We make components for household appliances on our own lines and want to sell a complete machine to retailers under their labels. It is a round robot vacuum cleaner with a rear dust bin, for flats with hard floors, rugs and door sills.

1. Volume: 100,000 a year. Works cost: at most 50 euros with battery, without dock and adapter.
2. It must pass under furniture 85 mm off the floor and measure at most 370 mm across, soft bristles not counted. Mass: at most 3 kg.
3. Supply: 14.4 V battery, 21 W average draw, 1.7 hours' run on a charge.
4. It must charge in 6 hours from our 20 V, 0.6 A adapter (5.5 x 2.1 mm plug), or from our dock, whose two contacts press up from below, 78 mm apart, under the nose.
5. Suction: at least 1,000 Pa with the inlet blocked. Dust room: at least 0.5 litre.
6. It must sweep dirt from along a skirting board, at least 10 mm beyond its own flank.
7. Travel speed: at least 0.25 m/s. It must cross 12 mm door sills and climb 10 degree ramps with a full bin.
8. It must notice furniture at a push of 5 N or less, ahead or at a front flank, and must not drive down stairs.
9. Exhaust air must not blow dust about on floor still to be cleaned.
10. The user empties the bin with one hand and clears hair from the cleaning head without tools. The battery can be changed with a screwdriver.
11. People will lift it by its sides. Nothing may bend or come off.
12. The top must be flat and must not scratch from keys or years of wiping.

## Design

**What fits under 85 mm**

Height decides most of this machine. A laser turret would have to fit inside the 85 mm, on top of the fan and the brush, and it is the dearest sensor I could buy. I navigate by a gyroscope on the main board and an encoder on each wheel motor. The map is poorer, but the top stays flat and the saving helps towards the 50 euros.

I put the wheel axle on the body's centre, so the robot turns on the spot, with a castor 130 mm ahead. The rear bay is then free for the bin. A bin lifted out through the top would cut the flat surface in two, so it slides out backwards. The roller brush lies just ahead of it, 32 mm behind the axle, and throws dirt through a 70 x 14 mm throat straight into the bin. The fan sits above and ahead of the roller, and battery and main board fill the front.

The chassis clears the floor by 10 mm, the deck lies at 73 mm, and 3 mm of toughened glass brings the top to 76 mm. The glass runs unbroken over the touch panel and out to a radius of 150 mm, just short of the bumper's lip when that is knocked. A polycarbonate lens and an ABS border would scratch more easily, and a rim round the lens would stand 1 mm above the glass. The print on the glass's back leaves key and lamp clear. Acrylic would save about half of the glass's 530 g, but keys scratch it. I pay for the glass in mass.

**Energy and air**

21 W for 1.7 hours is 35.7 Wh. Four 18650 cells in series give 14.4 V. At 2.6 Ah they hold 37.4 Wh, or 1.78 hours; 2.2 Ah cells would give only 1.5. Side by side they make a pack 19.6 mm high, which fits under the main board. Charging at 0.6 A takes 2.6 / 0.6 = 4.3 hours plus the taper, and at 16.8 V the pack takes 10.1 W of the adapter's 12.

A 60 mm impeller at 14,500 rpm has a tip speed of 45.6 m/s, and half the density times its square is about 1,250 Pa. It sits directly on a brushless motor. At its rated 0.0078 N m that takes 11.8 W from a 12 W motor, which is a thin margin: the torque has to be measured in the duct, and a stronger motor fitted if it is higher. The volute is glass-filled nylon because the warm motor is screwed to it. The fan hangs in four rubber grommets. Six small holes bleed a little air past the motor into the body. Nearly all the rest leaves through a duct and nine slots in the left rear wall, 38 mm or more above the floor and behind the wheels. An outlet in the underside would be shorter, but it would blow at the dirt.

**Staying on the floor and off the stairs**

With 66 mm tyres, 0.25 m/s needs 72 rpm. Four spur stages of 62:1 bring a small 12 V motor to 80 rpm, or 0.28 m/s. A 3 kg robot on a 10 degree ramp needs 5.1 N, or 0.084 N m a wheel, against 0.2 rated. The driver limits the stall to 0.6 N m. That puts 43 N on the last gear's teeth, which have module 0.6 and 5.7 mm of face, so I don't allow more. Whether the 13-tooth nylon pinion that meets it bears this is still to be calculated.

The gearbox is itself the suspension arm. It swings about the motor's axis, 54.7 mm ahead of the wheel, and drops the wheel 27 mm. A tension spring pulls with 10 N on a 34 mm lever, which gives 6 N at the wheel. The wheel carries about 10 N, so on a flat floor the arm rests on its upper stop. A switch trips shortly before full drop and stops wheels and brushes.

A full bin at the back unloads the castor. I estimate the centre of mass at 13 mm ahead of the axle then, and some 40 mm up. A 10 degree ramp uses 40 x tan 10 = 7 mm of that. Without the 190 g steel bar over the castor only about 5 mm would be left and the nose would lift. A flat bar, sawn and drilled, is the cheapest mass I can buy.

Four infrared sensors look down along the front edge. The outer two are 82 mm ahead of the wheels, or 0.3 s at full speed. The inner two are only 18 mm ahead of the castor's contact, or 0.06 s, so the stopping distance has to be worked out.

**Brushes and touch**

Each side brush turns 100 mm ahead of the axle and 96 mm out, with a reach of 82 mm. It sweeps 13 mm beyond the flank. Its drive uses the wheel's gears with one stage fewer, 31:1. Five gear designs so make all 18 gears in the four drives. Acetal runs mostly against nylon, and the middle gears turn on steel pins in glass-filled nylon cases.

The roller needs 0.04 N m at 1250 rpm, which is 5.2 W from a 7 W motor. A toothed belt and one gear pair give 5.9:1 and let the motor lie beside the roller. The drive end runs in a ball bearing that stays in the gear case. The idle end's bearing sits in a loose block, so once the guard is off the roller tilts out with it. Two latches on the guard open by finger.

Seven infrared pairs behind the bumper's dark window see most furniture before contact. For the rest the bumper floats on two sleeves with 4 mm of travel. Two sprung arms push it out, and their flags cut light barriers after 1 mm. Each 4 N spring acts at 12 mm from its pivot and the bumper at 41 mm, so the pair holds it forward with about 2.2 N. Shelves inside the bumper's flanks run under a step of the cover. When someone lifts the robot by its sides, they carry it, and not the thin tabs on the sleeves.

**Making 100,000 a year**

At this volume a mould pays for nearly every shape. Body parts are ABS with 2.5 mm walls and 0.6 degrees of draft. The sloping shoulder round the glass, on cover and bumper, is to have a moulded grain that hides marks; the model doesn't show it yet. The bumper's seats, the roller tray's throat and the bin's ports need slides. Windows are infrared-passing polycarbonate, and tyres are TPE stretched over keyed hubs. The roller's core, its blades and the guard's lip are extrusions cut to length. Seals are die-cut foam, charging pads stamped brass, the castor's stem cold-headed. Motors, cells, bearings, belt, switches and filter are bought.

**Leads, assembly and service**

Most plugs stand round the edge of the main board, and each kind of module has a size of its own. The battery's plug carries each pole on two contacts, because one is good for 3 A and the main fuse is 5 A. Wheel and bumper leads have loops for their movement.

Charging pads, castor, battery, guard and side brushes go in from below. From above come the sensors, weight, switch panel, roller unit, wheel arms under their hoods, side drives, exhaust, fan and main board. Then come the bin and the cover, with six screws from below. The bumper follows from the front once its lead is plugged in. The battery sits behind a hatch with two screws, and each side brush comes off with one. A wheel drive is slower to reach, since bumper and cover must come off first.

**Check against the brief**

- Cost: not costed. Inertial navigation, shared gears and the plain steel weight serve it, but parts, moulding and assembly must be priced before release.
- Size: met as modelled, 76 mm high against 85 and 333 mm from buffer to bin against 370; the height has to be checked again with the larger wheels.
- Mass: estimated at 2.7 kg, to be weighed.
- Run time: 1.78 hours at 21 W, to be tested. With every drive at rated torque the shafts alone would take about 21 W, so the figure depends on lighter average loads. I must still add up the average draw with the motors' losses; above 21 W, the fan must run slower or its drive waste less.
- Charging: about 5 hours with the taper, to be tested. The plug (5.5 x 2.1 mm) and contact spacing (78 mm) are met; whether the dock's contacts still reach the pads has to be tried once larger wheels lift the body.
- Suction: about 1,250 Pa calculated, to be tested. Dust room: about 550 ml estimated, to be measured.
- Skirting: met, 13 mm against 10.
- Speed: met, 0.28 m/s. Ramp: torque is sufficient; grip and balance to be tested.
- Sills: missed, with the larger wheels to be tested. A 33 mm wheel radius against a square 12 mm edge needs a friction coefficient of 1.2, so the tyre's lugs must bite. On a narrow sill the castor drops off again before the wheels arrive, and the underside, only 10 mm up, drags over it. Larger wheels with deeper lugs must carry the body higher, within the 9 mm left under 85; even at 75 mm they need a coefficient of 1.1, so the lugs still decide. The size has to be worked out, and roller, lip and castor must then reach further down. The model that follows still has the old wheels, the lid straps and an uncoated shoulder, and I can't release it until all three are changed.
- Touch: about 2.2 N straight ahead before friction; flank knocks to be tested.
- Stairs: to be tested. Nothing looks down at the rear, so it may reverse only over floor it has just crossed.
- Exhaust: to be tested. The slots lie behind the wheels and above the floor, but they blow to the left, where the next lane may still be dusty, and the motor's bleed air can leave through openings in the chassis. If dust moves, the slots must turn the air upward and the bleed air needs a way into the duct.
- Emptying: missed in part. One hand draws the bin out, with the pull against its seals to be tested, but the lid's two side straps need the other hand. One latch within reach of the hand that holds the bin must replace them, with a hinge at the lid's far edge and the filter tray hung on the lid, or dirt lodges under the tray; whether that still presses the foam tight all round has to be tested.
- Hair and battery: met. Two finger latches free guard and roller, and two screws the battery's hatch.
- Lifting: to be tested at the shelves.
- Top: met by the glass, which also covers the touch panel; the touch key has to be tested through its 3 mm. Missed round the edge: the sloping ABS shoulder outside the glass can still scratch, and its grain only hides the marks. Cover and bumper need a hard coat there, to be tried with keys.

design.py (build123d, millimetres) builds the pieces and their assembly, and ends with product, the parts list, where each made piece names the folder of its shop programs. Its other words: bodies: what moves as one, the first standing still; joins: how the copies of a body hold; joints: a tree, each at 0 in the pose drawn; stops: copies that meet at the end of a range; couples: gears, screws, belts and cables; followers: pushed along until they touch; rolls: how it runs on the floor; springs: their two ends; cables: drawn only; order: each copy with the way it comes from, and how far; show: about six seconds of the product at work; along: threaded on before the wire is fixed; limbs: a latch, tab or flap that bends as part of its piece; yearly: how many are made in a year; spec: the ratings, loads, sizes and flows of such a product; drives: what moves each axis. Part 1 of 4:

FILE: design.py
"""Round robot vacuum cleaner with a glass top and a rear bin. x forward, y left, z up."""

import math
from functools import cache

from build123d import *


# ---- Mouldings and screws
WALL, DRAFT = 2.5, 0.6
PILOT, CLEAR, BOSS = 2.3, 3.2, 6.4  # for 2.9 tapping screws
SMALL_PILOT, SMALL_CLEAR, SMALL_BOSS = 1.7, 2.4, 4.6  # for 2.2 tapping screws
FILLED_PILOT = 1.8  # the same in glass-filled nylon
PCB = 1.6
PRESS, CRUSH = 0.02, 0.1  # interference of pins and shafts in plastic (1% at most), and of bearings on crush ribs
HANDS = (1, -1)  # left, right

# ---- Body
BODY_R, HEIGHT = 165, 76
UNDER = 10  # the underside; guard, brush hubs and the roller's gearbox hang to 6 over the floor, behind ramps
FLOOR = UNDER + WALL
BOWL = [(146, UNDER), (158.8, 18), (159, 26)]  # radius and height of the black bowl
RIM = BOWL[-1][1]
SEAM = 27.6  # lower edge of the white wall
GLASS_R, GLASS_T, RING_R = 150, 3, 150.5  # the ring carries the glass's edge
DECK = HEIGHT - GLASS_T
CEILING = DECK - WALL
LEDGE_R, LEDGE_Z = 153.3, 68.3  # the cover's step under the bumper's lip
SHELL_END, TONGUE_END, TONGUE_R = -12, 6, 158.5
TOWERS = [(x, hand * y) for x, y in ((30, 148), (-28, 148), (-72, 118)) for hand in HANDS]
TOWER_TOP = 56

# ---- Touch panel, under the glass
KEY_X, LAMP_X, KEY_D, LAMP_D = 88, 75, 15, 6
PANEL_BOARD = (60, 112, -15, 15)
PANEL_BOARD_Z, PANEL_SCREWS = 63, [(66, 0), (104, 0)]
KEY_RIBS, KEY_RIB_T, KEY_SEAT = range(45, 360, 90), 1.4, 5.5  # ribs in the light guide, and the touch spring's seat between them

# ---- Switch panel; its frame has z outward and y up
BEZEL_ANGLE, BEZEL_HALF, BEZEL_TOP, BEZEL_FACE = -115.3, 26.2, 53.7, 159.7
ROCKER_AT, JACK_AT = (4.4, 40.8), (19.4, 43)

# ---- Bumper, about its own centre
BUMPER_X, BUMPER_END, BUMPER_LOW, BUMPER_TRAVEL = 3, -6, 26.3, 4
LIP_R, LIP_Z, BACKING_R, BUMPER_YAW = 152.7, 73, 161.3, 1
WINDOW_END, WINDOW_LOW, WINDOW_TOP, WINDOW_T = 15, 37.6, 62.6, 2
BUFFER_LOW, BUFFER_TOP, BUFFER_SQUEEZE = 28.6, 34, 0.3  # the groove squeezes the strip by a tenth
APERTURE, FRONT_APERTURE, SIDE_APERTURE = (44, 58), (-61, 61), (82, 105)  # their height, and how far they reach across
STRIP_R, STRIP_SPAN, STRIP_Z = (148.5, 160.2), 58, 53
STRIP_SCREW_R, STRIP_SCREW_ANGLES = 157, (-45, -9, 9, 27)
EYE_ANGLES, EYE_PITCH, MASK_Z, MASK_T, MASK_R = range(-54, 55, 18), 2.3, 44.3, 1.5, 162.4  # the infrared pairs, and the angle from lamp to eye
SLEEVE_AT, SLEEVE_D, SLEEVE_L, SLEEVE_FLANGE, SLEEVE_Z = (127, 56), 6, 5.4, 1.5, 24.1
TAB_W, TAB_FLOAT, SLEEVE_POST = 13, 1.2, 11
SHELF_TIP, SHELF_ROOT, SHELF_TOP, SHELF_T = (39, 141), (52, 152.4), LEDGE_Z - 0.7, 2.2  # the shelves that hold its ends down
SHELF_RIB, SHELF_RIB_T, SHELF_RIB_LOW = [(42, 143.5), (54.5, 151.7)], 1.8, 60
ARM_PIVOT, ARM_Z, ARM_T, ARM_TIP_ANGLE = (124, 80), 31.2, 3, 17
ARM_SPRING_Y, ARM_SPRING_X, SPRING_D = 68, (118.5, 134), 6
BARRIER_AT, FLAG_GAP, CRADLE_HALF, ARM_FREE = (124, 36), 1, 5.2, 2  # the flag stands 1 before the beam; without the bumper the arm swings 2 degrees out

# ---- Gears shared by the wheel and side brush drives; z runs from the case's outer face
PINION_TEETH, CLUSTER_TEETH, FIRST_TEETH, SECOND_TEETH, THIRD_TEETH, OUTPUT_TEETH = 12, 13, 26, 36, 38, 46
FINE, COARSE, SHIFT, BACKLASH = 0.5, 0.6, 0.25, 0.1
CASE_WALL, CASE_TOP, COVER_TOP = 2, 14.3, 16.3
GEAR_LOW, LOWER_TOP, UPPER_LOW, GEAR_TOP = 3.7, 6.9, 7.4, 13.1
PIN_D, PIN_L, PIN_Z, PIN_BORE = 2, 14, 1.1, 2.15
SHAFT_D, STUB_D, FLATS, KEY_TOP, KEY_END, RUN = 9, 7, 6.5, -5.3, -13, 0.2
MOTOR_D, MOTOR_HOLES, MOTOR_SHAFT, MOTOR_BOSS = 24.4, 17, 2, 6.4  # the face of a 370 motor

# ---- Wheel modules
WHEEL_D, WHEEL_W, TRACK, HUB_D, LUGS = 66, 16, 220, 55, 20
AXLE_Z, PIVOT_Z, ARM_Y, SWING = WHEEL_D / 2, 30, TRACK / 2 + 9.5, 29
NOSE_R, TAIL_R, JOURNAL_D, JOURNAL_L, TRUNNION_D = 15, 17, 29, 21.5, 7
WHEEL_MOTOR_L, ENCODER_Z, MAGNET_Z = 31, -34, -38.2  # the magnet runs 1 over its Hall switch
LEVER_L, LEVER_END, LEVER_W = 34, 33, 9  # to the spring's eye, and to the centre of the round end, which swings under the cover's step
WELL = (-38, 70.8, 100.6, 138.3)  # inside of the wheel well
ROOF = AXLE_Z + TAIL_R
HOOD_SCREWS = [(-45, 118), (33, 93.5), (46, 145)]
HOOK_X, HOOK_Y, WHEEL_SPRING_D, HOOK_REACH = -34, ARM_Y + COVER_TOP - 1.75, 7, 6.2  # the hooks together reach so far beyond post and lever
DROP_SWITCH_AT, DROP_SWITCH_Z, WIRE_CLIP_AT = (36, 129.4), ROOF + 1.7, (60, 112)
SWITCH_T, SWITCH_HOLES, SWITCH_TAGS, SWITCH_HINGE, SWITCH_SWING = 5.8, 6.5, 5.08, (-5.1, 5.5), 22  # a D2F microswitch

# ---- Side brushes
BRUSH_AT, BRUSH_R, BRUSH_ANGLE, TUFTS = (100, 96), 82, 100, 3  # the tips sweep 13 beyond the flank
SIDE_Z, SIDE_TURN, SIDE_MOTOR_X, SIDE_MOTOR_L, SIDE_SEAT = 24, -95, 27, 18.5, COVER_TOP - 0.6
SIDE_SCREWS = [(15.5, 11.5), (-6.5, -19.5), (22, -25.5)]
TUFT_D, TUFT_DEPTH, TUFT_TILT, TUFT_MOUTH = 3, 7, 15, (14, -14.7)  # the holes slope down; radius and height of their mouths
HUB_LOW, HUB_ARM, DISH_R, DISH_TOP = -17.5, (6.2, 5.2), 19.5, 15  # the hub turns in a dish of the chassis

# ---- Castor
CASTOR_X, CASTOR_WELL_R, CASTOR_ROOF, CASTOR_BOSS_TOP = 130, 21, 27, 36
CASTOR_D, CASTOR_W, CASTOR_PIN_D, TRAIL, STEM_D, STEM_Z = 20, 16, 3, 7, 4, 22
WEIGHT, WEIGHT_Z, WEIGHT_H, WEIGHT_SCREW = (110.5, 142.5, -28, 28), CASTOR_ROOF + WALL, 15, (118, 23)  # a flat bar that keeps the castor down on a slope with the bin full

# ---- Roller unit; its frame has z along the roller to the right and y up
ROLLER_X, ROLLER_Z, ROLLER_R, TUNNEL_R, TUNNEL_HALF = -32, 20, 20.8, 21.5, 76  # blades and bristles bend 0.7 on the floor
CORE_D, CORE_L, CORE_Z, SPIGOT, DRIVE_SQUARE, DRIVE_L, CAP_T = 20, 144, -4, 8.6, 5.5, 8.5, 2.5
BUSH_D, BUSH_L = 4, 10
BLOCK, BLOCK_Z, BLOCK_L = 12, -154, 7
ROLLER_PINION, ROLLER_WHEEL, SMALL_PULLEY, LARGE_PULLEY = 14, 36, 14, 32
BELT_PITCH, BELT_SPAN, BELT_ANGLE, BELT_SET, BELT_Z, BELT_W = 2, 32.5, -6, 0.8, 12.6, 4  # a 112-2GT belt
ROLLER_CASE_TOP, ROLLER_MOTOR_D, ROLLER_MOTOR_L, ROLLER_MOTOR_HOLES, ROLLER_SHAFT = 17.6, 27.7, 38, 16, 2.3  # a 385 motor
ROLLER_CASE_SCREWS = [(-18, 18), (25.6, -3)]
ROLLER_COVER_SCREWS = [(-10.4, 10.6), (26, 26), (54.6, 9)]
TRAY_SCREWS = [(x, hand * y) for x, y in ((-5, 29), (-59, 63)) for hand in HANDS]
THROAT_W, THROAT_H, THROAT_Z, PORT_X = 70, 14, 33, -65.2
GUARD_FRONT, GUARD_END, GUARD_HALF, GUARD_LOW, GUARD_SWING = 1, 86, 18.6, 6.5, 40
GUARD_HOOKS, GUARD_HOOK_W, LATCH_X, LATCH_W, LATCH_TOP, LATCH_OUT, BARB = (-50, 4, 78), 10, -54, 8, 26, 3.9, 0.8
LATCH_ROOM, LUG_T, LUG_RAMP = 2.6, 1.5, 5  # a latch's room to swing in, and the lug that fills it when the guard is shut
LIP_X, LIP_ROOT, LIP_L = -56.5, 9, 146
PORT_SEAL_T, PORT_SQUEEZE, INLET_FACE, OUTLET_FACE = 3, 1.2, PORT_X + 0.45, PORT_X + 0.25  # polyurethane foam of 12 kPa at 40 %; two narrow beads of the bin press it, also when the bin has backed onto its catch

# ---- Fan and duct
FAN_AT, FAN_TURN, IMPELLER_D, EYE_D, BLADES, BLADE_H = (22, 8), 30, 60, 24, 9, 6
NOZZLE_X, NOZZLE_END = 18, 46  # the outlet's inner side and its end
SCROLL = (32.5, 35, 39)  # inner radius at the start, half way and at the outlet
VOLUTE_Z, IMPELLER_Z, DUCT_Z, DUCT_TOP, DISC_T = 37.5, 40.6, 51, 62.5, 1.3
FAN_MOTOR_L, MOUTH_HALF = 18, 42
VOLUTE_SCREWS = [(44, 10), (38.2, 90), (40.2, 225)]  # radius and angle about the fan
FAN_MOUNTS = [(50, -33), (50, 55), (-60.3, 52), (-60.3, -52)]
GROMMET_FLANGE, GROMMET_D, GROMMET_H, EYELET_D, EYELET_T = 1.5, 7, 5, 4.5, 0.5
EXHAUST_X, EXHAUST_Y, EXHAUST_R = (-62, -41.3), (79.3, 97.4), 161.3  # its lanes behind and beside the left wheel hood, and its end at the cover's wall
EXHAUST_Z, EXHAUST_T, EXHAUST_GAP, EXHAUST_SCREWS = 35.4, 1.6, 0.5, [(35, 82), (-68, 104)]  # the gap lets the fan float on its grommets
VENTS, VENT_W, VENT_Z = [-44.6 - 4.4 * k for k in range(9)], 2.4, (38.5, 61)  # in the left rear wall

# ---- Bin
BIN_FRONT, BIN_HALF, BIN_WING, BIN_ANGLE, BIN_TOP, BIN_R = -68, 93.2, -100, 129.7, 65.7, 164.6
BIN_BOTTOM = [(137, FLOOR), (163, 23.5), (164.3, SEAM), (BODY_R, 30)]
LID_Z, BIN_PULL = BIN_TOP - WALL, 100
CATCH_HALF, CATCH_LOW, CATCH_TOP, CATCH_TRAVEL = 17, 31, 56, 3.6
CATCH_BACK, CATCH_SPRING_X, CATCH_SPRING_Z, KEEPER_X = -151, -154.6, (23.5, 36), -157.2
BIN_NOTCH_ANGLES = (144.5, 164.5, 195.5, 215.5)
FILTER, FILTER_Z, FILTER_WALL, PREFILTER_T, FILTER_T = (-120.1, -72.6, -62, 62), 41, 1.6, 2, 9
OUTLET_Z, OUTLET_HALF = (53.5, 59.5), MOUTH_HALF - 1
REBATE, BIN_SEAL_T, SEAL_Z = 1.2, 3, LID_Z - 2  # the foam of lid and filter tray is squeezed by a third
STRAP_X, STRAP_HALF, FLUTE, NOSE_Z = -88, 6, 1.9, 44  # the lid's straps lie in flutes of the bin and catch under noses
LID_HOOK_X, LID_HOOK_Z, LID_HOOK_HALF, LID_TILT, LID_SLIDE = -146.3, 64.5, 18, 4.5, 2.6  # its rear edge slides in tilted, under a lip of the catch's cap
LID_RIB = [(-134, 21), (-129.5, 68), (-116, 98)]
FLAP_W, FLAP_Z, FLAP_T, FLAP_SWING = THROAT_W + 6, (23, 46), 0.5, 70

# ---- Battery, boards and sensors
BATTERY_WELL, BATTERY_ROOF, HATCH_SCREW, HATCH_SEAT = (37.5, 107, -41, 41), 33.4, (71, 49.5), 14.8
PACK_L, PACK_W, PACK_H, CELL_PITCH = 68, 79.5, 19.6, 18.5
BATTERY_WINDOW = (77, 105, -38.5, 4)  # in the well's roof, for the plug and a finger
BOARD_Z, BOARD_SCREWS = 48, [(x, hand * y) for x, y in ((70, 34), (124, 14)) for hand in HANDS]
BOARD_EDGE = [(64.5, 65.5), (82, 65.5), (86, 54.5), (115, 54.5), (120, 48.5), (128, 48.5), (134, 42), (140, 16)]
PLUGS = {  # JST sockets of the main board: x, y, turn, ways and pitch. Each kind of module has a size of its own; the battery's hangs under the board, the bumper's faces forward
    "battery": (96, -32.5, 0, 5, 2.5), "rocker": (69.5, -57, 90, 4, 2.5), "jack": (69.5, -44.3, 90, 3, 2.5), "roller": (69.5, -24, 90, 2, 2.5), "fan": (69.5, 53, 90, 4, 2),
    "bumper": (132, 0, 90, 8, 2), "panel": (119, 0, 90, 5, 1.5), "pads": (115.5, 41, 90, 3, 2),
    **{f"{side} {name}": (x, hand * y, hand * turn, ways, pitch) for side, hand in zip(("left", "right"), HANDS) for name, x, y, turn, ways, pitch in (
        ("wheel", 80, 55, 90, 5, 2), ("drop", 89, 50.5, 0, 2, 1.5), ("brush", 98, 50, 0, 2, 2), ("outer cliff", 107.5, 50.5, 0, 3, 1.5), ("inner cliff", 131.5, 25, 90, 3, 1.5))},
}
STRIP_PLUG, PANEL_PLUG, ENCODER_PLUG, CLIFF_WIRES = (156, 45), (107, -10), (0, -8), (6.2, 0)  # where the leads meet the small boards; the first as radius and angle
INNER_CLIFF, OUTER_CLIFF = (145, 14), (82.5, 120)  # the first as radius and angle
CLIFF_L, CLIFF_W, CLIFF_EAR, CLIFF_LOW, CLIFF_TOP, CLIFF_EYE, PANE_D, PANE_T = 16, 8, -9, 14, 23.5, 3.7, 5, 1
PAD_AT, PAD_L, PAD_W, PAD_T, PAD_FOLD, BLADE_TOP = (121.5, 39), 18, 16, 0.5, 3.5, 10.5
PAD_TAB, PAD_PRONGS, PAD_BLADE = 6, (2.4, 4.6), 2.8  # the front tab; two prongs at the rear, and between them a blade for a 2.8 x 0.5 flat receptacle (DIN 46244)


# ---- Sketches and features
def polar(r, angle, about=(0, 0)):
    return about[0] + r * math.cos(math.radians(angle)), about[1] + r * math.sin(math.radians(angle))


def outline(*corners):
    """A polygon; a third number rounds that corner."""
    face = Face(Wire.make_polygon([c[:2] for c in corners]))
    for x, y, r in (c for c in corners if len(c) > 2 and c[2]):
        face = face.fillet_2d(r, [face.vertices().sort_by_distance((x, y, 0))[0]])
    return face if face.normal_at().Z > 0 else -face


def both_sides(corners):
    """The corners of the left side, then their mirror images."""
    return [*corners, *((c[0], -c[1], *c[2:]) for c in reversed(corners))]


def pair(x, y):
    return [(x, hand * y) for hand in HANDS]


def astride(at, angle, spacing):
    return [polar(side * spacing / 2, angle, at) for side in HANDS]


def rect(x0, x1, y0, y1, r=0, grow=0):
    (x0, x1), (y0, y1) = sorted((x0, x1)), sorted((y0, y1))
    return outline((x0 - grow, y0 - grow, r), (x1 + grow, y0 - grow, r), (x1 + grow, y1 + grow, r), (x0 - grow, y1 + grow, r))


def patch(length, width, at=(0, 0), r=0):
    return rect(at[0] - length / 2, at[0] + length / 2, at[1] - width / 2, at[1] + width / 2, r)


def disc(d, at=(0, 0)):
    return Face(Wire.make_circle(d / 2, Plane((*at, 0))))


def discs(d, places):
    return [disc(d, at) for at in places]


def joined(first, *others):
    return first.fuse(*others).clean().face()


def less(first, *others):
    return first.cut(*others).face()


def hull(*rounds, grow=0):
    """The outline of a band round circles (x, y, r), given anticlockwise."""
    rounds = [(x, y, r + grow) for x, y, r in rounds]
    turns = [math.degrees(math.atan2(b[1] - a[1], b[0] - a[0]) - math.acos((a[2] - b[2]) / math.dist(a[:2], b[:2]))) for a, b in zip(rounds, rounds[1:] + rounds[:1])]
    edges = []
    for k, (a, b) in enumerate(zip(rounds, rounds[1:] + rounds[:1])):
        start, end = turns[k - 1], turns[k - 1] + (turns[k] - turns[k - 1]) % 360
        edges.append(Edge.make_three_point_arc(*(polar(a[2], t, a) for t in (start, (start + end) / 2, end))))
        edges.append(Edge.make_line(polar(a[2], end, a), polar(b[2], end, b)))
    return Face(Wire(edges))


def slot(a, b, d):
    return hull((*a, d / 2), (*b, d / 2))


def sector(inner, outer, start, end):
    arcs = [Edge.make_three_point_arc(*(polar(r, t) for t in (a, (a + b) / 2, b))) for r, a, b in ((outer, start, end), (inner, end, start))]
    return Face(Wire([arcs[0], Edge.make_line(arcs[0] @ 1, arcs[1] @ 0), arcs[1], Edge.make_line(arcs[1] @ 1, arcs[0] @ 0)]))


def flatted(d, low, high):
    """A round with a flat at x = high, and at x = low if that lies inside it."""
    return (disc(d) & rect(low, high, -d, d)).face()


def ribbed_seat(d):
    """A moulded seat whose eight crush ribs grip a bearing of this diameter."""
    return less(disc(d + 0.2), *(disc(1.2, polar((d - CRUSH + 1.2) / 2, 45 * k)) for k in range(8)))


def prism(sketch, z0, z1, draft=None, on=Plane.XY):
    """The sketch extruded from z0 to z1, narrowing by the draft; up to 3 mm it has none."""
    draft = (DRAFT if abs(z1 - z0) > 3 else 0) if draft is None else draft
    way = on.z_dir * math.copysign(1, z1 - z0)
    solid = extrude(on.offset(z0) * sketch, abs(z1 - z0), dir=way, clean=False, mode=Mode.PRIVATE).solid()
    sides = [f for f in solid.faces() if abs(f.normal_at().dot(way)) < 0.5]
    return solid.draft(sides, Plane(on.offset(z0).origin, z_dir=way), draft) if draft else solid


def pad(sketches, z0, z1, draft=None, on=Plane.XY, mode=Mode.ADD):
    add([prism(s, z0, z1, draft, on) for s in (sketches if isinstance(sketches, list) else [sketches])], mode=mode)


def pocket(sketches, z0, z1, draft=None, on=Plane.XY):
    pad(sketches, z0, z1, draft, on, Mode.SUBTRACT)


def turned(*corners):
    """A profile of (radius, height) revolved about z."""
    return revolve(Plane.XZ * outline(*corners), Axis.Z, mode=Mode.PRIVATE).solid()


def bore(d, z0, z1, lead=0.3, draft=DRAFT):
    """A hole from its mouth at z0, which has a lead-in, to z1. Over 3 mm deep it tapers, and has its size at the middle."""
    taper = abs(z1 - z0) / 2 * math.tan(math.radians(draft)) if abs(z1 - z0) > 3 else 0
    r = d / 2 + taper
    mouth = [(r + lead, z0), (r, z0 + math.copysign(lead, z1 - z0))] if lead else [(r, z0)]
    return turned((0, z0), *mouth, (d / 2 - taper, z1), (0, z1))


def holes(d, places, z0, z1, lead=0.3, on=Plane.XY, draft=DRAFT):
    add([on.location * Pos(*at) * bore(d, z0, z1, lead, draft) for at in places], mode=Mode.SUBTRACT)


def handed(hand):
    if hand < 0:
        mirror(about=Plane.XZ, mode=Mode.REPLACE)


def teeth(module, count, shift):
    """Involute teeth of 20 degrees, the first on the x axis."""
    involute = lambda a: math.tan(a) - a
    pressure, pitch = math.radians(20), module * count / 2
    base, tip, root = pitch * math.cos(pressure), pitch + module * (0.95 + shift), pitch - module * (1.25 - shift)
    thick = module * (math.pi / 2 + 2 * shift * math.tan(pressure)) - BACKLASH / 2
    half = lambda r: math.degrees(thick / (2 * pitch) + involute(pressure) - involute(math.acos(min(base / r, 1))))
    foot = base if base > root + 0.1 else root
    flank, step, edges = (foot, (foot + tip) / 2, tip), 360 / count, []
    for k in range(count):
        rise, fall = [polar(r, k * step - half(r)) for r in flank], [polar(r, k * step + half(r)) for r in flank[::-1]]
        edges += [Edge.make_three_point_arc(*rise), Edge.make_line(rise[-1], fall[0]), Edge.make_three_point_arc(*fall)]
        gap = [polar(r, k * step + a) for r, a in ((foot, half(foot)), (root, half(foot)), (root, step - half(foot)), (foot, step - half(foot)))]
        edges += [Edge.make_line(a, b) for a, b in zip(gap, gap[1:]) if a != b]
    return Face(Wire(edges))


def pulley_r(count):
    return count * BELT_PITCH / (2 * math.pi) - 0.25


def pulley(count):
    """The grooves of a 2GT belt."""
    r = pulley_r(count)
    return less(disc(2 * r), *(disc(1.2, polar(r - 0.15, k * 360 / count)) for k in range(count)))


def centres(module, *counts):
    return module * sum(counts) / 2


def apex(a, to_a, b, to_b):
    """The point at these distances from a and b, to the right of the line from a to b."""
    span = math.dist(a, b)
    return polar(to_a, bearing(a, b) - math.degrees(math.acos((to_a**2 + span**2 - to_b**2) / (2 * to_a * span))), a)


def bearing(a, b):
    return math.degrees(math.atan2(b[1] - a[1], b[0] - a[0]))


def meshed(places, stages, turn):
    """The places of a gear train from its output back to its motor, each turned so that the teeth mesh."""
    train = [Pos(*places[0]) * Rot(0, 0, turn)]
    for a, b, (wheel, pinion) in zip(places, places[1:], stages):
        turn = bearing(b, a) + 180 / pinion - (turn - bearing(a, b)) * wheel / pinion
        train.append(Pos(*b) * Rot(0, 0, turn))
    return train


def point(place, x=0, y=0, z=0):
    return [round(v, 3) for v in (place * Pos(x, y, z)).position]


# ---- Worked out from the sizes
WHEEL_STAGES = [(OUTPUT_TEETH, CLUSTER_TEETH), (THIRD_TEETH, CLUSTER_TEETH), (SECOND_TEETH, CLUSTER_TEETH), (FIRST_TEETH, PINION_TEETH)]  # 62:1
SIDE_STAGES = [*WHEEL_STAGES[:2], (SECOND_TEETH, PINION_TEETH)]  # 31:1
WHEEL_SPANS = [centres(m, *stage) for m, stage in zip((COARSE, COARSE, FINE, FINE), WHEEL_STAGES)]
WHEEL_GEARS = [(sum(WHEEL_SPANS[k:]), 0) for k in range(5)]
ARM_L = WHEEL_GEARS[0][0]
ARM_RISE = math.degrees(math.asin((AXLE_Z - PIVOT_Z) / ARM_L))
PIVOT_X = ARM_L * math.cos(math.radians(ARM_RISE))
LEVER_ANGLE = 90 + SWING / 2 - ARM_RISE  # upright at half the swing
WHEEL_COVER_SCREWS = [*pair(14, 10.6), (ARM_L + 17.6, 0)]
SIDE_MOTOR = (SIDE_MOTOR_X, 0)
SIDE_SECOND = apex((0, 0), SIDE_MOTOR_X, SIDE_MOTOR, centres(FINE, *SIDE_STAGES[2]))
SIDE_GEARS = [(0, 0), apex((0, 0), WHEEL_SPANS[0], SIDE_SECOND, WHEEL_SPANS[1]), SIDE_SECOND, SIDE_MOTOR]
LAYSHAFT = polar(centres(COARSE, ROLLER_PINION, ROLLER_WHEEL), 60)
ROLLER_MOTOR = polar(BELT_SPAN, BELT_ANGLE, LAYSHAFT)
VOLUTE_BOSSES = [polar(r, a) for r, a in VOLUTE_SCREWS]
WEIGHT_HOLES = [(10.5, (CASTOR_X, 0)), *((7, at) for at in BOARD_SCREWS[2:]), *((CLEAR, at) for at in pair(*WEIGHT_SCREW))]
STRIP_SCREWS = [polar(STRIP_SCREW_R, a) for a in STRIP_SCREW_ANGLES]
SPRING_Z = PIVOT_Z + LEVER_L * math.cos(math.radians(SWING / 2))
SPRING_END = PIVOT_X + (SPRING_Z - WHEEL_SPRING_D / 2 - PIVOT_Z) * math.tan(math.radians(SWING / 2)) - LEVER_W / 2 / math.cos(math.radians(SWING / 2))

ALONG_X = Plane.YZ  # sketches in y and z
ALONG_Y = Plane.XZ  # sketches in x and z; its height runs toward -y
BEZEL = Plane((0, 0, 0), (*polar(1, BEZEL_ANGLE + 90), 0), (*polar(1, BEZEL_ANGLE), 0))
ROLLER = Plane((ROLLER_X, -TUNNEL_HALF, ROLLER_Z), (1, 0, 0), (0, -1, 0))
CATCH = Plane((0, 0, 0), (0, -1, 0), (-1, 0, 0))
DROP_SWITCHES = [Plane((*at, DROP_SWITCH_Z + SWITCH_T / 2), (0, hand, 0), (0, 0, -hand)).location for at, hand in zip(pair(*DROP_SWITCH_AT), HANDS)]
ARMS = [Plane((PIVOT_X, hand * ARM_Y, PIVOT_Z), (-PIVOT_X, 0, AXLE_Z - PIVOT_Z), (0, hand, 0)).location for hand in HANDS]
SIDES = [Pos(BRUSH_AT[0], hand * BRUSH_AT[1], SIDE_Z) * Rot(0, 0, hand * SIDE_TURN) for hand in HANDS]
CLIFFS = [Rot(0, 0, hand * INNER_CLIFF[1]) * Pos(INNER_CLIFF[0], 0) for hand in HANDS] + [Pos(*at) * Rot(0, 0, 180) for at in pair(*OUTER_CLIFF)]
FAN = Pos(*FAN_AT, 0) * Rot(0, 0, FAN_TURN)
SIDE_POSTS = [point(side, x, hand * y)[:2] for side, hand in zip(SIDES, HANDS) for x, y in SIDE_SCREWS]


# ---- Top cover, panel and switch bezel
def bin_notch():
    return prism(sector(120, 260, BIN_ANGLE, 360 - BIN_ANGLE), SEAM - 1, BIN_TOP + 0.3, 0.5)


def bezel_notch():
    return prism(outline(*((hand * (BEZEL_HALF + 0.3), SEAM - 1) for hand in HANDS), (-BEZEL_HALF, BEZEL_TOP, 2.5), (BEZEL_HALF, BEZEL_TOP, 2.5)), 150, 260, 0, BEZEL)


def tongue_room():
    r = TONGUE_R - WALL
    return turned((0, SEAM - 1), (r, SEAM - 1), (r - 0.45, 66.6), (r - 1.8, LEDGE_Z), (0, LEDGE_Z))


def rear_room():
    return turned((0, SEAM - 1), (BODY_R - WALL, SEAM - 1), (161.9, 69.2, 2.3), (157.3, 71.6), (RING_R + 3, 72.3), (RING_R + 1.7, CEILING), (0, CEILING))


def make_top_cover():
    behind = lambda x, draft: prism(rect(-200, x, -200, 200), SEAM - 1, 80, draft)
    with BuildPart() as p:
        # Deck under the glass, with the step that the bumper's lip runs over
        add(turned((0, LEDGE_Z), (LEDGE_R, LEDGE_Z), (LEDGE_R, LEDGE_Z + 2), (RING_R + 0.1, LEDGE_Z + 2), (RING_R, DECK), (0, DECK)))
        # Rear shell with its shoulder, and the tongues behind the bumper's ends
        shell = turned((140, SEAM), (BODY_R, SEAM), (164.5, 70.6, 4.5), (158, 73.7, 20), (RING_R + 0.3, 75.2), (RING_R + 0.2, DECK), (140, DECK))
        tongue = turned((140, SEAM), (TONGUE_R, SEAM), (TONGUE_R - 0.45, LEDGE_Z + 2, 2.5), (140, LEDGE_Z + 2))
        add([shell & behind(SHELL_END, DRAFT), tongue & behind(TONGUE_END, DRAFT)])
        add(rear_room() & behind(SHELL_END - WALL, DRAFT), mode=Mode.SUBTRACT)
        add(tongue_room(), mode=Mode.SUBTRACT)
        add(turned((0, SEAM), (RING_R - 2, SEAM), (RING_R - 2.5, CEILING), (0, CEILING)), mode=Mode.SUBTRACT)
        add([bin_notch(), bezel_notch()], mode=Mode.SUBTRACT)
        # Exhaust vents
        pocket([rect(x - VENT_W / 2, x + VENT_W / 2, *VENT_Z, 1) for x in VENTS], -BODY_R, -130, 0, ALONG_Y)
        # Keeper of the bin's catch, with ribs that hold the tooth down until the bin is home; rails over the bin and ribs under the glass
        pad(rect(KEEPER_X - 1.8, KEEPER_X + 0.05, -16, 16), 72, BIN_TOP + 0.3)
        in_wall = turned((0, SEAM), (163.2, SEAM), (163.2, 69.5), (158, 72.2), (0, 72.2))
        add([prism(rect(-BODY_R, KEEPER_X - 1, y - 0.65, y + 0.65), 72, BIN_TOP + 0.3) & in_wall for y in (-9, -3, 3, 9)])
        pad([rect(-125, BIN_FRONT, y - 0.7, y + 0.7) for y in (-70, 0, 70)], CEILING + 1, BIN_TOP + 0.3)
        pad([rect(-60, 110, y - 0.65, y + 0.65) for y in (-75, 75)] + [patch(1.3, 150, (x, 0)) for x in (-45, 48)], CEILING + 0.5, CEILING - 2.5)
        # Screw posts
        under_ring = turned((0, SEAM), (BODY_R, SEAM), (BODY_R, LEDGE_Z), (RING_R - 1, LEDGE_Z), (RING_R - 1, HEIGHT), (0, HEIGHT))
        add([prism(post, DECK - 0.3, TOWER_TOP) & under_ring for post in discs(BOSS, TOWERS[:2])])
        pad(discs(BOSS, TOWERS[2:]), DECK - 0.3, TOWER_TOP)
        holes(PILOT, TOWERS, TOWER_TOP, LEDGE_Z - 0.3)
        pad(discs(SLEEVE_POST, pair(*SLEEVE_AT)), CEILING + 1, SLEEVE_Z + SLEEVE_L)
        holes(PILOT, pair(*SLEEVE_AT), SLEEVE_Z + SLEEVE_L, 41)
        pocket(discs(SLEEVE_POST - 4, pair(*SLEEVE_AT)), DECK, 43)
        pad(discs(SMALL_BOSS, PANEL_SCREWS), CEILING + 1, PANEL_BOARD_Z + PCB)
        holes(SMALL_PILOT, PANEL_SCREWS, PANEL_BOARD_Z + PCB, CEILING + 0.5)
        pocket(guide_outline(0.2), DECK, CEILING)
    return p.part


def make_top_plate():
    with BuildPart() as p:
        add(turned((0, 0), (GLASS_R, 0), (GLASS_R, GLASS_T - 0.6), (GLASS_R - 0.6, GLASS_T), (0, GLASS_T)))
    return p.part


def guide_outline(grow):
    return joined(disc(KEY_D + 2 * grow, (KEY_X, 0)), slot((LAMP_X, 0), (KEY_X, 0), LAMP_D + 2 * grow))


def make_light_guide():
    with BuildPart() as p:
        pad(guide_outline(0), 0, DECK - PANEL_BOARD_Z - PCB)
        pocket(disc(KEY_D - 2.8, (KEY_X, 0)), DECK - PANEL_BOARD_Z - PCB, 0)
        pad([Pos(KEY_X, 0) * Rot(0, 0, a) * rect(KEY_SEAT / 2, KEY_D / 2 - 0.7, -KEY_RIB_T / 2, KEY_RIB_T / 2) for a in KEY_RIBS], 0, DECK - PANEL_BOARD_Z - PCB)
        pocket(slot((LAMP_X, 0), (LAMP_X + 3.5, 0), LAMP_D - 2.4), 0, 7)
    return p.part


def make_switch_bezel():
    half, top, back = BEZEL_HALF - 0.25, BEZEL_TOP - 0.25, BEZEL_FACE - 2
    drum = lambda r: prism(disc(2 * r), 0, 60, 0, Plane.ZX)
    with BuildPart() as p:
        pad(rect(-28.3, 28.3, SEAM, top + 3.5, 1), back, BEZEL_FACE)
        add(prism(outline((-half, SEAM), (half, SEAM), (half, top, 2.3), (-half, top, 2.3)), BEZEL_FACE, 166) & drum(164.6))
        pocket(rect(-3.6, half - 1.2, SEAM + 2, top - 1.3, 1), BEZEL_FACE, 166, -DRAFT)
        add(prism(rect(2 - half, -5.6, SEAM + 2, top - 2, 1), back, 166) & drum(162.6), mode=Mode.SUBTRACT)
        pocket([patch(12.9, 19.2, ROCKER_AT), disc(8.2, JACK_AT)], back, BEZEL_FACE)  # the cut-outs of a KCD1 rocker and an M8 jack
    return p.part


# ---- Bumper
def bumper_drum(inset=0):
    """The bumper's side wall as a solid, set in by inset."""
    return turned((0, BUMPER_LOW), (BODY_R - inset, BUMPER_LOW), (BODY_R - inset - 0.45, 66), (0, 66))


def bumper_room():
    top = [(157.6, 71.6), (LIP_R, LIP_Z), (0, LIP_Z)]
    front = turned((0, BUMPER_LOW), (BACKING_R, BUMPER_LOW), (BACKING_R - 0.42, 66), (160.4, 69.4), *top)
    ends = turned((0, BUMPER_LOW), (BODY_R - WALL, BUMPER_LOW), (161.95, 66), (160.4, 69.4), *top)
    return front.fuse(ends & prism(rect(-200, WINDOW_END - 3, -200, 200), BUMPER_LOW, 80)).clean()


def window_outline(grow):
    return outline((WINDOW_END - grow, WINDOW_LOW - grow, 0.8), (170, WINDOW_LOW - grow), (170, WINDOW_TOP + grow), (WINDOW_END + 3 - grow, WINDOW_TOP + grow, 14))


def make_bumper():
    tab_x, tab_y = SLEEVE_AT[0] - BUMPER_X, SLEEVE_AT[1]
    with BuildPart() as p:
        add(turned((140, BUMPER_LOW), (BODY_R, BUMPER_LOW), (164.55, 66), (164.5, 71.2, 6.5), (157.5, 74.6, 14), (LIP_R, 75.3, 0.8), (LIP_R, LIP_Z - 1), (140, LIP_Z - 1)))
        pad(rect(BUMPER_END, 200, -200, 200), BUMPER_LOW, 80, mode=Mode.INTERSECT)
        add(bumper_room(), mode=Mode.SUBTRACT)
        # Seats of the window and of the buffer strip
        add(prism(window_outline(0.1), -170, 170, 0, ALONG_Y) - bumper_drum(WINDOW_T), mode=Mode.SUBTRACT)
        add(prism(rect(WINDOW_END, 170, BUFFER_LOW, BUFFER_TOP), -170, 170, 0, ALONG_Y) - bumper_drum(WINDOW_T), mode=Mode.SUBTRACT)
        # Openings for the infrared pairs, with broad pillars between them
        pocket([rect(*span, *APERTURE, 3) for span in (FRONT_APERTURE, SIDE_APERTURE, [-y for y in SIDE_APERTURE])], 110, 170, 0, ALONG_X)
        pocket(rect(*SIDE_APERTURE, *APERTURE, 3), -170, 170, 0, ALONG_Y)
        # Tabs, whose three-cornered slots centre it at rest and let it give sideways; feet that slide on the cover's flat step; bosses for the sensor strip
        side = outline((tab_x - 6.5, BUMPER_LOW), (160, BUMPER_LOW), (160, BUMPER_LOW + 2.7), (tab_x - 6.5, BUMPER_LOW + WALL))
        tab = outline(*both_sides([(170, TAB_W / 2), (tab_x + 3, TAB_W / 2, 10), (tab_x - 5.5, TAB_W / 2 - 1.7, 4)]))
        guide = hull(*((x, y, SLEEVE_D / 2 + 0.15) for x, y in ((tab_x + 0.15, 0), *pair(tab_x + BUMPER_TRAVEL - 0.15, -TAB_FLOAT))))
        add([prism(Pos(0, y) * tab, BUMPER_LOW, 30, 0) & prism(side, -70, 70, 0, ALONG_Y) & bumper_drum(2.8) for y in (tab_y, -tab_y)])
        pocket([Pos(0, y) * guide for y in (tab_y, -tab_y)], BUMPER_LOW, BUMPER_LOW + 3)
        pad([rect(BUMPER_END + 1, BUMPER_END + 5, hand * (LIP_R + 0.2), hand * (LIP_R + 1.7)) for hand in HANDS], LIP_Z + 0.4, LEDGE_Z + 2.2)
        pad(discs(SMALL_BOSS + 0.1, STRIP_SCREWS), 72.5, STRIP_Z + PCB)
        holes(SMALL_PILOT, STRIP_SCREWS, STRIP_Z + PCB, 71)
        # Ribbed shelves that run under the cover's step, and carry the robot when it is lifted by its flanks
        (x, y), low, r = SHELF_TIP, SHELF_TOP - SHELF_T, BODY_R - WALL
        rise = (r - x) * math.tan(math.radians(DRAFT))
        ramp = prism(outline((x, low), (r, low + rise), (r, SHELF_TOP + rise), (x + 1.5, SHELF_TOP), (x, SHELF_TOP - 0.8)), -170, 170, 0, ALONG_Y)
        for hand in HANDS:
            shelf = outline(*((a, hand * b) for a, b in (SHELF_TIP, (r, y), (r, SHELF_ROOT[1]), SHELF_ROOT, (x, y + 4)))) & disc(2 * r)
            add([prism(shelf.face(), BUMPER_LOW, LIP_Z, 0) & ramp, prism(slot(*((a, hand * b) for a, b in SHELF_RIB), SHELF_RIB_T), low + 1, SHELF_RIB_LOW)])
    return p.part


def make_bumper_window():
    with BuildPart() as p:
        pad(window_outline(0), -170, 170, 0, ALONG_Y)
        add(bumper_drum(), mode=Mode.INTERSECT)
        add(bumper_drum(WINDOW_T), mode=Mode.SUBTRACT)
    return p.part


def make_buffer_strip():
    root, low, top = BODY_R - WINDOW_T, BUFFER_LOW - BUFFER_SQUEEZE, BUFFER_TOP + BUFFER_SQUEEZE
    with BuildPart() as p:
        add(turned((root - 0.03, low), (BODY_R + 0.8, low, 0.7), (BODY_R + 0.7, top, 0.7), (root - 0.09, top)))
        pad(rect(WINDOW_END + 0.1, 170, -170, 170), low, top, mode=Mode.INTERSECT)
    return p.part


def make_sensor_mask():
    """A black comb under the sensor strip: each lamp, eye and receiver has a cell of its own, and the walls between them reach the window."""
    floor, inner = MASK_Z + MASK_T, STRIP_R[0]
    with BuildPart() as p:
        pad(sector(*STRIP_R, -STRIP_SPAN, STRIP_SPAN), MASK_Z, floor)
        pad(sector(inner, inner + MASK_T, -STRIP_SPAN, STRIP_SPAN), floor, STRIP_Z)
        pad([Rot(0, 0, a + k * EYE_PITCH) * rect(inner + 0.7, MASK_R, -0.65, 0.65) for a in EYE_ANGLES for k in (-1, 0, 1)], MASK_Z, STRIP_Z)
        pad(discs(7.2, STRIP_SCREWS), MASK_Z, STRIP_Z)
        pocket(discs(4.8, STRIP_SCREWS), MASK_Z, STRIP_Z - MASK_T)
        pocket(discs(SMALL_CLEAR, STRIP_SCREWS), STRIP_Z - MASK_T, STRIP_Z)
    return p.part


def make_sleeve():
    r = SLEEVE_D / 2
    with BuildPart() as p:
        add(turned((CLEAR / 2, -SLEEVE_FLANGE), (4.5, -SLEEVE_FLANGE), (4.5, 0), (r, 0), (r, SLEEVE_L - 0.3), (r - 0.3, SLEEVE_L), (CLEAR / 2, SLEEVE_L)))
    return p.part


def make_bumper_arm(hand=1):
    seat, tip = ARM_SPRING_X[1], polar(BACKING_R - 3.09, ARM_TIP_ANGLE, (BUMPER_X, 0))
    flag_x, flag_y = BARRIER_AT[0] + FLAG_GAP - 0.2, BARRIER_AT[1]
    tail = (ARM_SPRING_X[0] - 0.5, ARM_SPRING_Y + CRADLE_HALF + 2)  # it stops on the end of the spring's seat
    blade = outline((125, 76), (seat, 73), (seat, 62), (138, 50, 4), (137, 42, 3), (flag_x, flag_y + 2), (flag_x, flag_y - 2), (138, flag_y - 2, 3), (tip[0], tip[1] - 2), (tip[0] + 1, tip[1] + 2), (140.5, 72, 10), (127, 84))
    with BuildPart() as p:
        pad([blade, disc(6, tip), slot(tail, ARM_PIVOT, 4), rect(seat - 9, seat + 1, ARM_SPRING_Y - 1.5, ARM_SPRING_Y + 1.5)], 0, ARM_T)
        pad(disc(10.5, ARM_PIVOT), 0, SLEEVE_L - 0.4)
        pad(rect(flag_x + 0.2, flag_x + 8, flag_y - 0.8, flag_y + 0.8), ARM_T, 13)
        holes(SLEEVE_D + 0.25, [ARM_PIVOT], SLEEVE_L - 0.4, 0)
        handed(hand)
    return p.part


def make_right_bumper_arm():
    return make_bumper_arm(-1)


# ---- Chassis
def bay_outline(rail=0):
    """The bin's bay at the floor; with rail, the opening between the rails that carry the bin."""
    side = BIN_HALF - 0.25
    front = [(PORT_X - 0.3, side - rail), (BIN_WING - 4, side - rail), (BIN_WING - 4, side)] if rail else [(PORT_X - 0.3, side)]
    return outline(*both_sides([*front, (BIN_WING, side), (BIN_WING - 6.5, 133), (-230, 133)]))


def bay_room():
    return [prism(bay_outline(), FLOOR, 90, -DRAFT), prism(bay_outline(8), UNDER, FLOOR)]


def cliff_outline(grow):
    return rect(-CLIFF_W / 2, CLIFF_W / 2, -CLIFF_L / 2, CLIFF_L / 2, 1.5 + grow, grow)


def hatch_outline(grow):
    x0, x1, _, y = BATTERY_WELL
    ear = [(HATCH_SCREW[0] + 14, y), (HATCH_SCREW[0] + 7, HATCH_SCREW[1] + 6), (HATCH_SCREW[0] - 7, HATCH_SCREW[1] + 6), (HATCH_SCREW[0] - 14, y)]
    ear = [(ex + math.copysign(0.6 * grow, ex - HATCH_SCREW[0]), ey + grow) for ex, ey in ear]
    return outline(*both_sides([(x1 + grow, y + grow, 2 + grow), *ear, (x0 - grow, y + grow, 2 + grow)]))

def make_chassis():
    x0, x1, y0, y1 = WELL
    wells = lambda r, grow: [rect(x0, x1, hand * y0, hand * y1, r, grow) for hand in HANDS]
    hood_bosses = [at for screw in HOOD_SCREWS for at in pair(*screw)]
    cliff_bosses = [point(cliff, CLIFF_EAR)[:2] for cliff in CLIFFS]
    tall_mounts, mount_top, pivot_top = FAN_MOUNTS[1:], DUCT_Z - GROMMET_FLANGE, ARM_Z - 0.2
    roof, castor, seat = BATTERY_ROOF + WALL, (CASTOR_X, 0), ARM_SPRING_X[0]
    foot, brushes = UNDER + 1, pair(*BRUSH_AT)
    with BuildPart() as p:
        # Walls of the bin's bay, lower under the duct and open for the dirt throat
        pad(outline(*both_sides([(PORT_X + 2.6, 95.9), (BIN_WING + 2.4, 95.9), (-102.3, 125.2), (-110, 117), (-120, 90)])), foot, BIN_TOP)
        pocket(rect(-130, -55, -60, 60), BIN_TOP, DUCT_Z - 3)
        pocket(rect(-130, -55, -43, 43), DUCT_Z - 3, UNDER)
        # Wheel wells, battery well and castor well
        pad(wells(3, WALL + 0.2), foot, PIVOT_Z)
        pocket(wells(1, 0), UNDER, PIVOT_Z, -DRAFT)
        add([prism(rect(*BATTERY_WELL, 4, WALL), foot, roof), prism(hatch_outline(WALL + 0.5), foot, HATCH_SEAT + WALL),
             prism(disc(2 * (CASTOR_WELL_R + WALL), castor), foot, CASTOR_ROOF + WALL), prism(disc(9, castor), CASTOR_ROOF, CASTOR_BOSS_TOP)])
        pad(discs(2 * (DISH_R + WALL), brushes), foot, DISH_TOP + WALL, 25)  # dishes of the side brushes
        # Towers and bosses: diameter, places, foot and top
        bosses = [(11.6, TOWERS, foot, TOWER_TOP), (14, pair(*SLEEVE_AT), foot, BUMPER_LOW - 0.2), (BOSS + 0.2, hood_bosses, foot, PIVOT_Z),
                  (BOSS, SIDE_POSTS, foot, SIDE_Z), (BOSS + 1, tall_mounts, foot, mount_top), (BOSS + 0.4, FAN_MOUNTS[:1], roof - 1, mount_top),
                  (BOSS, BOARD_SCREWS[:2], roof - 1, BOARD_Z), (BOSS, BOARD_SCREWS[2:], CASTOR_ROOF + 1, BOARD_Z), (BOSS, pair(*HATCH_SCREW), HATCH_SEAT + 1, HATCH_SEAT + 10),
                  (8, pair(*ARM_PIVOT), foot, pivot_top), (SMALL_BOSS, cliff_bosses, foot, CLIFF_TOP - 2), (BOSS, pair(*WEIGHT_SCREW), foot, WEIGHT_Z), (BOSS + 1, EXHAUST_SCREWS, foot, EXHAUST_Z)]
        # Ribs: collars of the cliff sensors, seats of the bumper springs, ties of the towers and fan mounts, backs of the switch bezel, stiffeners
        cradle = [(seat - 2, CRADLE_HALF), (seat + 3, CRADLE_HALF), (seat + 3, 3.2), (seat + 0.23, 3.2)]
        ribs = [([cliff * cliff_outline(1.8) for cliff in CLIFFS], CLIFF_TOP - 3.5),
                ([Pos(0, y) * outline(*both_sides(cradle)) for y in (ARM_SPRING_Y, -ARM_SPRING_Y)], ARM_Z + 5),
                ([Rot(0, 0, bearing((0, 0), at)) * rect(152, 158, -4.4, 4.4) for at in TOWERS[:4]], RIM),
                ([rect(PORT_X + 1.5, x, y - 3.3, y + 3.3) for x, y in FAN_MOUNTS[2:]], DUCT_Z - 3),
                ([Rot(0, 0, BEZEL_ANGLE) * rect(149, BEZEL_FACE - 1.8, hand * 27, hand * 29.2) for hand in HANDS], 48),
                ([rect(40, 41.5, hand * (BATTERY_WELL[3] + 1.5), hand * 99) for hand in HANDS] + [rect(-63.5, x0 - 1, hand * 104, hand * 105.5) for hand in HANDS], 16)]
        add([prism(disc(d, at), z0, z1) for d, places, z0, z1 in bosses for at in places] + [prism(sketch, foot, top) for sketches, top in ribs for sketch in sketches])
        # Bowl, and the flange that the rear shell stands on
        add(turned((0, UNDER), (144.2, UNDER), (158, 18.8), (158, 26.5), (170, 26.5), (170, 80), (0, 80)), mode=Mode.INTERSECT)
        add([turned((0, UNDER), *BOWL, (BOWL[-1][0] - WALL, RIM), (156.4, 19.4), (145.3, FLOOR), (0, FLOOR)), prism(sector(157.3, 164.3, 94.3, 265.7), SEAM - WALL, SEAM)])
        # Hollows formed from below
        hollows = [([rect(*BATTERY_WELL, 2)], BATTERY_ROOF), ([hatch_outline(0.3)], HATCH_SEAT), ([disc(2 * CASTOR_WELL_R, castor)], CASTOR_ROOF),
                   (discs(7.6, TOWERS), TOWER_TOP - WALL), (discs(9.8, pair(*SLEEVE_AT)), SLEEVE_Z), (discs(3.6, tall_mounts), mount_top - 12),
                   (discs(3.6, pair(*ARM_PIVOT)), pivot_top - 11), (discs(3.6, EXHAUST_SCREWS), EXHAUST_Z - 11), ([cliff * cliff_outline(0.3) for cliff in CLIFFS], CLIFF_TOP - 3.5)]
        add(bay_room() + [prism(sketch, UNDER, top) for sketches, top in hollows for sketch in sketches], mode=Mode.SUBTRACT)
        pocket(discs(2 * DISH_R, brushes), UNDER, DISH_TOP, 25)
        # Openings in the floor: roller unit, hooks and latches of the guard, pad tabs, side brushes and wheels; saddles of the wheel arms
        deck = [(21.8, -75.7), (21.8, TUNNEL_HALF), (6.3, TUNNEL_HALF), (6.3, 85.4), (-6.3, 85.4), (-6.3, TUNNEL_HALF), (-21.8, TUNNEL_HALF), (-21.8, -75.7), (-15, -75.7), (-15, -98), (44, -98), (44, -75.7)]
        openings = [Pos(ROLLER_X, 0) * outline(*deck), *(patch(6, GUARD_HOOK_W + 0.6, (GUARD_FRONT - 2.8, y)) for y in GUARD_HOOKS)]
        openings += [rect(LATCH_X - LATCH_W / 2 - LATCH_ROOM, LATCH_X + LATCH_W / 2 + 0.3, hand * (GUARD_END - 2.2), hand * (GUARD_END + LATCH_OUT)) for hand in HANDS]
        openings += [patch(1.6, width + 0.6, (x + end * (PAD_L / 2 - 0.3), y)) for x, y in pair(*PAD_AT) for end, width in zip(HANDS, (PAD_TAB, 2 * PAD_PRONGS[1]))]
        cuts = [prism(sketch, UNDER, FLOOR) for sketch in openings] + [prism(rect(*BATTERY_WINDOW, 3), BATTERY_ROOF, roof)]
        cuts += [prism(sketch, DISH_TOP, DISH_TOP + WALL) for sketch in discs(16, brushes)] + [Pos(*at) * bore(CLEAR, UNDER, FLOOR, 1.3) for at in TRAY_SCREWS]
        for hand in HANDS:
            cuts += [prism(rect(x0 + 0.3, 56, hand * (y0 + 0.3), hand * (y1 - 0.3), 1), UNDER, 16, 0),
                     prism(disc(JOURNAL_D - 0.1, (PIVOT_X, PIVOT_Z)), -hand * (y0 - 4), -hand * (y0 + 1), 0, ALONG_Y),
                     prism(disc(TRUNNION_D + RUN, (PIVOT_X, PIVOT_Z)), -hand * (y1 - 1), -hand * (y1 + 3), 0, ALONG_Y)]
        add(cuts, mode=Mode.SUBTRACT)
        # Holes: diameter, places, mouth and end
        drilled = [(STEM_D + 0.3, [castor], CASTOR_ROOF, CASTOR_BOSS_TOP), (CLEAR, TOWERS, TOWER_TOP - WALL, TOWER_TOP), (SLEEVE_D + 0.25, pair(*SLEEVE_AT), SLEEVE_Z, BUMPER_LOW),
                   (PILOT, hood_bosses, PIVOT_Z, 16), (PILOT, SIDE_POSTS, SIDE_Z, DISH_TOP + 1.7), (PILOT, FAN_MOUNTS, mount_top, mount_top - 10), (PILOT, BOARD_SCREWS[:2], BOARD_Z, roof),
                   (PILOT, BOARD_SCREWS[2:], BOARD_Z, CASTOR_ROOF + WALL), (PILOT, pair(*HATCH_SCREW), HATCH_SEAT, HATCH_SEAT + 8.5), (PILOT, pair(*ARM_PIVOT), pivot_top, pivot_top - 9),
                   (SMALL_PILOT, cliff_bosses, CLIFF_TOP - 2, CLIFF_TOP - 8.3), (PILOT, pair(*WEIGHT_SCREW), WEIGHT_Z, FLOOR + 4), (PILOT, EXHAUST_SCREWS, EXHAUST_Z, EXHAUST_Z - 9)]
        add([Pos(*at) * bore(d, z0, z1) for d, places, z0, z1 in drilled for at in places], mode=Mode.SUBTRACT)
    return p.part


def make_battery_hatch():
    with BuildPart() as p:
        pad(hatch_outline(-0.05), UNDER, FLOOR)
        pad(discs(10.4, pair(*HATCH_SCREW)), FLOOR, HATCH_SEAT)
        pocket(discs(6.4, pair(*HATCH_SCREW)), UNDER, HATCH_SEAT - 2)
        holes(CLEAR, pair(*HATCH_SCREW), HATCH_SEAT - 2, HATCH_SEAT, 0)
    return p.part


def make_battery_pad():
    """Foam that holds the pack against the well's roof."""
    with BuildPart() as p:
        pad(rect(*BATTERY_WELL, 3, -8), 0, 2)
    return p.part


def make_nose_weight():
    with BuildPart() as p:
        pad(rect(*WEIGHT), 0, WEIGHT_H, 0)
        pocket([disc(d, at) for d, at in WEIGHT_HOLES], 0, WEIGHT_H, 0)
    return p.part


def make_cliff_housing():
    """Opaque: lamp and eye each have a room and a pane of their own, and the wall between them runs down to the face."""
    eyes, floor = pair(0, CLIFF_EYE), CLIFF_LOW + PANE_T + 1.2
    with BuildPart() as p:
        pad(cliff_outline(0), CLIFF_TOP, CLIFF_LOW)
        pad(slot((CLIFF_EAR, 0), (-3, 0), 6), CLIFF_TOP, CLIFF_TOP - 2)
        pocket([patch(5.4, 6, at, 0.5) for at in eyes], CLIFF_TOP, floor)
        pocket(discs(PANE_D - 1.2, eyes), CLIFF_LOW, floor)
        pocket(discs(PANE_D + 0.2, eyes), CLIFF_LOW, CLIFF_LOW + PANE_T + 0.2)
        holes(SMALL_CLEAR, [(CLIFF_EAR, 0)], CLIFF_TOP, CLIFF_TOP - 2, 0)
    return p.part


def make_cliff_pane():
    with BuildPart() as p:
        pad(disc(PANE_D), 0, PANE_T)
    return p.part


def make_charging_pad(folded=True):
    x, t = PAD_L / 2, PAD_T
    upright = lambda top: [(x - 4 * t, -t), (x, -t, 2 * t), (x, top), (x - t, top), (x - t, 0, t), (x - 4 * t, 0)]
    at_rear = lambda corners: outline(*((-c[0], *c[1:]) for c in corners))
    if folded:
        tab = [(x - 4 * t, -t), (x, -t, 2 * t), (x, WALL + t, 2 * t), (x - PAD_FOLD, WALL + t), (x - PAD_FOLD, WALL), (x - t, WALL, t), (x - t, 0, t), (x - 4 * t, 0)]
    else:
        tab = upright(WALL + PAD_FOLD - 3 * t + 1.5 * t * math.pi / 2)
    with BuildPart() as p:
        pad(patch(PAD_L - 6 * t, PAD_W, r=1.5), -t, 0)
        pad(outline(*tab), -PAD_TAB / 2, PAD_TAB / 2, 0, ALONG_Y)
        for hand in HANDS:
            pad(at_rear(tab), hand * PAD_PRONGS[0], hand * PAD_PRONGS[1], 0, ALONG_Y)
        pad(at_rear(upright(BLADE_TOP)), -PAD_BLADE / 2, PAD_BLADE / 2, 0, ALONG_Y)
    return p.part


# ---- Bin
def bin_outline(inset, fluted=True):
    y, half = BIN_HALF - inset, STRAP_HALF + 0.3 + inset
    front = STRAP_X + half + 2 * LID_SLIDE
    flute = [(front, y), (front, y - FLUTE), (STRAP_X - half, y - FLUTE), (STRAP_X - half, y)] if fluted else []
    corners = [(BIN_FRONT - inset, y, max(4 - inset, 1)), *flute, (BIN_WING - 0.4 - inset, y), (BIN_WING - 6.9 - inset, 133 - inset), (-200, 133 - inset)]
    return (outline(*both_sides(corners)) & disc(2 * (BIN_R - inset))).face()


def bin_room():
    floor = turned((0, FLOOR + WALL), (136.5, FLOOR + WALL), (161.2, 25.1), (BODY_R, 37), (BODY_R, 80), (0, 80))
    return prism(bin_outline(WALL), BIN_TOP, FLOOR) & floor


def shaft_outline(grow):
    """The walled shaft of the catch, up to the bin's rear wall."""
    return rect(-170, CATCH_BACK + 0.25 + grow, -CATCH_HALF - 2.25 - grow, CATCH_HALF + 2.25 + grow)


def bin_rebate():
    """The lid's room; its floor is the ledge that the lid's foam seals on."""
    return prism(less(bin_outline(REBATE), shaft_outline(1.9)), BIN_TOP, SEAL_Z)


def make_bin():
    x0, x1, y0, y1 = FILTER
    floor = FLOOR + 1
    with BuildPart() as p:
        pad(bin_outline(0), BIN_TOP, FLOOR)
        add(bin_room(), mode=Mode.SUBTRACT)
        # Shaft of the catch with its spring seat, and seats of the filter tray
        ribs = [prism(shaft_outline(3.8), floor, LID_Z) - prism(shaft_outline(0), floor, LID_Z, -DRAFT)]
        ribs += [prism(disc(7, (CATCH_SPRING_X, 0)), floor, CATCH_SPRING_Z[0]), prism(disc(3.6, (CATCH_SPRING_X, 0)), floor, CATCH_SPRING_Z[0] + 4)]
        ribs += [prism(rect(-170, -158.5, hand * 11, hand * 12.6), floor, CATCH_LOW - 1 - CATCH_TRAVEL) for hand in HANDS]
        for hand in HANDS:
            for seat, stop in [(rect(x - 1, x + 1, hand * (y1 - 7), hand * (y1 + 4)), rect(x - 1, x + 1, hand * (y1 - 0.2), hand * (y1 + 4))) for x in (x1 - 6, x0 + 6)]:
                ribs += [prism(seat, floor, FILTER_Z), prism(stop, floor, FILTER_Z + 6)]
            ribs += [prism(rect(x0 - 5, x0 + 0.35, hand * 39, hand * 41.2), floor, SEAL_Z - 3)]
        skin = prism(bin_outline(1), BIN_TOP, FLOOR)
        add([rib & skin for rib in ribs])
        add(turned((0, FLOOR), *BIN_BOTTOM, (BODY_R, 80), (0, 80)), mode=Mode.INTERSECT)
        # Window of the catch in its frame, and the notches in the lower edge
        pocket(rect(-CATCH_HALF, CATCH_HALF, CATCH_LOW, CATCH_TOP, 2), 158, 170, 0, CATCH)
        add(prism(rect(-22, 22, SEAM + 0.5, 61, 3), 158, 170, 0, CATCH) - prism(disc(2 * BIN_R - 0.8), BIN_TOP, FLOOR), mode=Mode.SUBTRACT)
        pocket([Rot(0, 0, a) * rect(162.6, 170, -1.5, 1.5) for a in BIN_NOTCH_ANGLES], 21, SEAM)
        # Dirt inlet and air outlet with the beads that press their seals; the lid's rebate, and notches and noses for its straps
        ports = [(INLET_FACE, lambda grow: patch(THROAT_W + 2 * grow, THROAT_H + 2 * grow, (0, THROAT_Z), 4 + grow)),
                 (OUTLET_FACE, lambda grow: rect(-MOUTH_HALF, MOUTH_HALF, DUCT_Z + 2, DUCT_TOP - 1, 2 + grow, grow))]
        for face, port in ports:
            tip = face - PORT_SEAL_T + PORT_SQUEEZE
            pad(less(port(3.1), port(1.4)), tip - 2.2, tip, 14, ALONG_X)
        pocket([patch(THROAT_W, THROAT_H, (0, THROAT_Z), 4), rect(-OUTLET_HALF, OUTLET_HALF, *OUTLET_Z, 2)], BIN_FRONT + 1, BIN_FRONT - 4, 0, ALONG_X)
        add(bin_rebate(), mode=Mode.SUBTRACT)
        pocket([patch(2 * (STRAP_HALF + LID_SLIDE) + 0.6, 4, at) for at in pair(STRAP_X + LID_SLIDE, BIN_HALF - FLUTE)], BIN_TOP, SEAL_Z, 0)
        nose = [(FLUTE + 0.5, NOSE_Z), (FLUTE - 1, NOSE_Z), (FLUTE - 1, NOSE_Z + 1), (FLUTE + 0.5, NOSE_Z + 3.6)]
        pad([outline(*((hand * (BIN_HALF - a), z) for a, z in nose)) for hand in HANDS], STRAP_X - 3, STRAP_X + 3, 0, ALONG_X)
    return p.part


def strap_eyes():
    return [prism(rect(STRAP_X - 3.3, STRAP_X + 3.3, NOSE_Z - 0.1, NOSE_Z + 5), -hand * (BIN_HALF - FLUTE), -hand * 200, 0, ALONG_Y) for hand in HANDS]
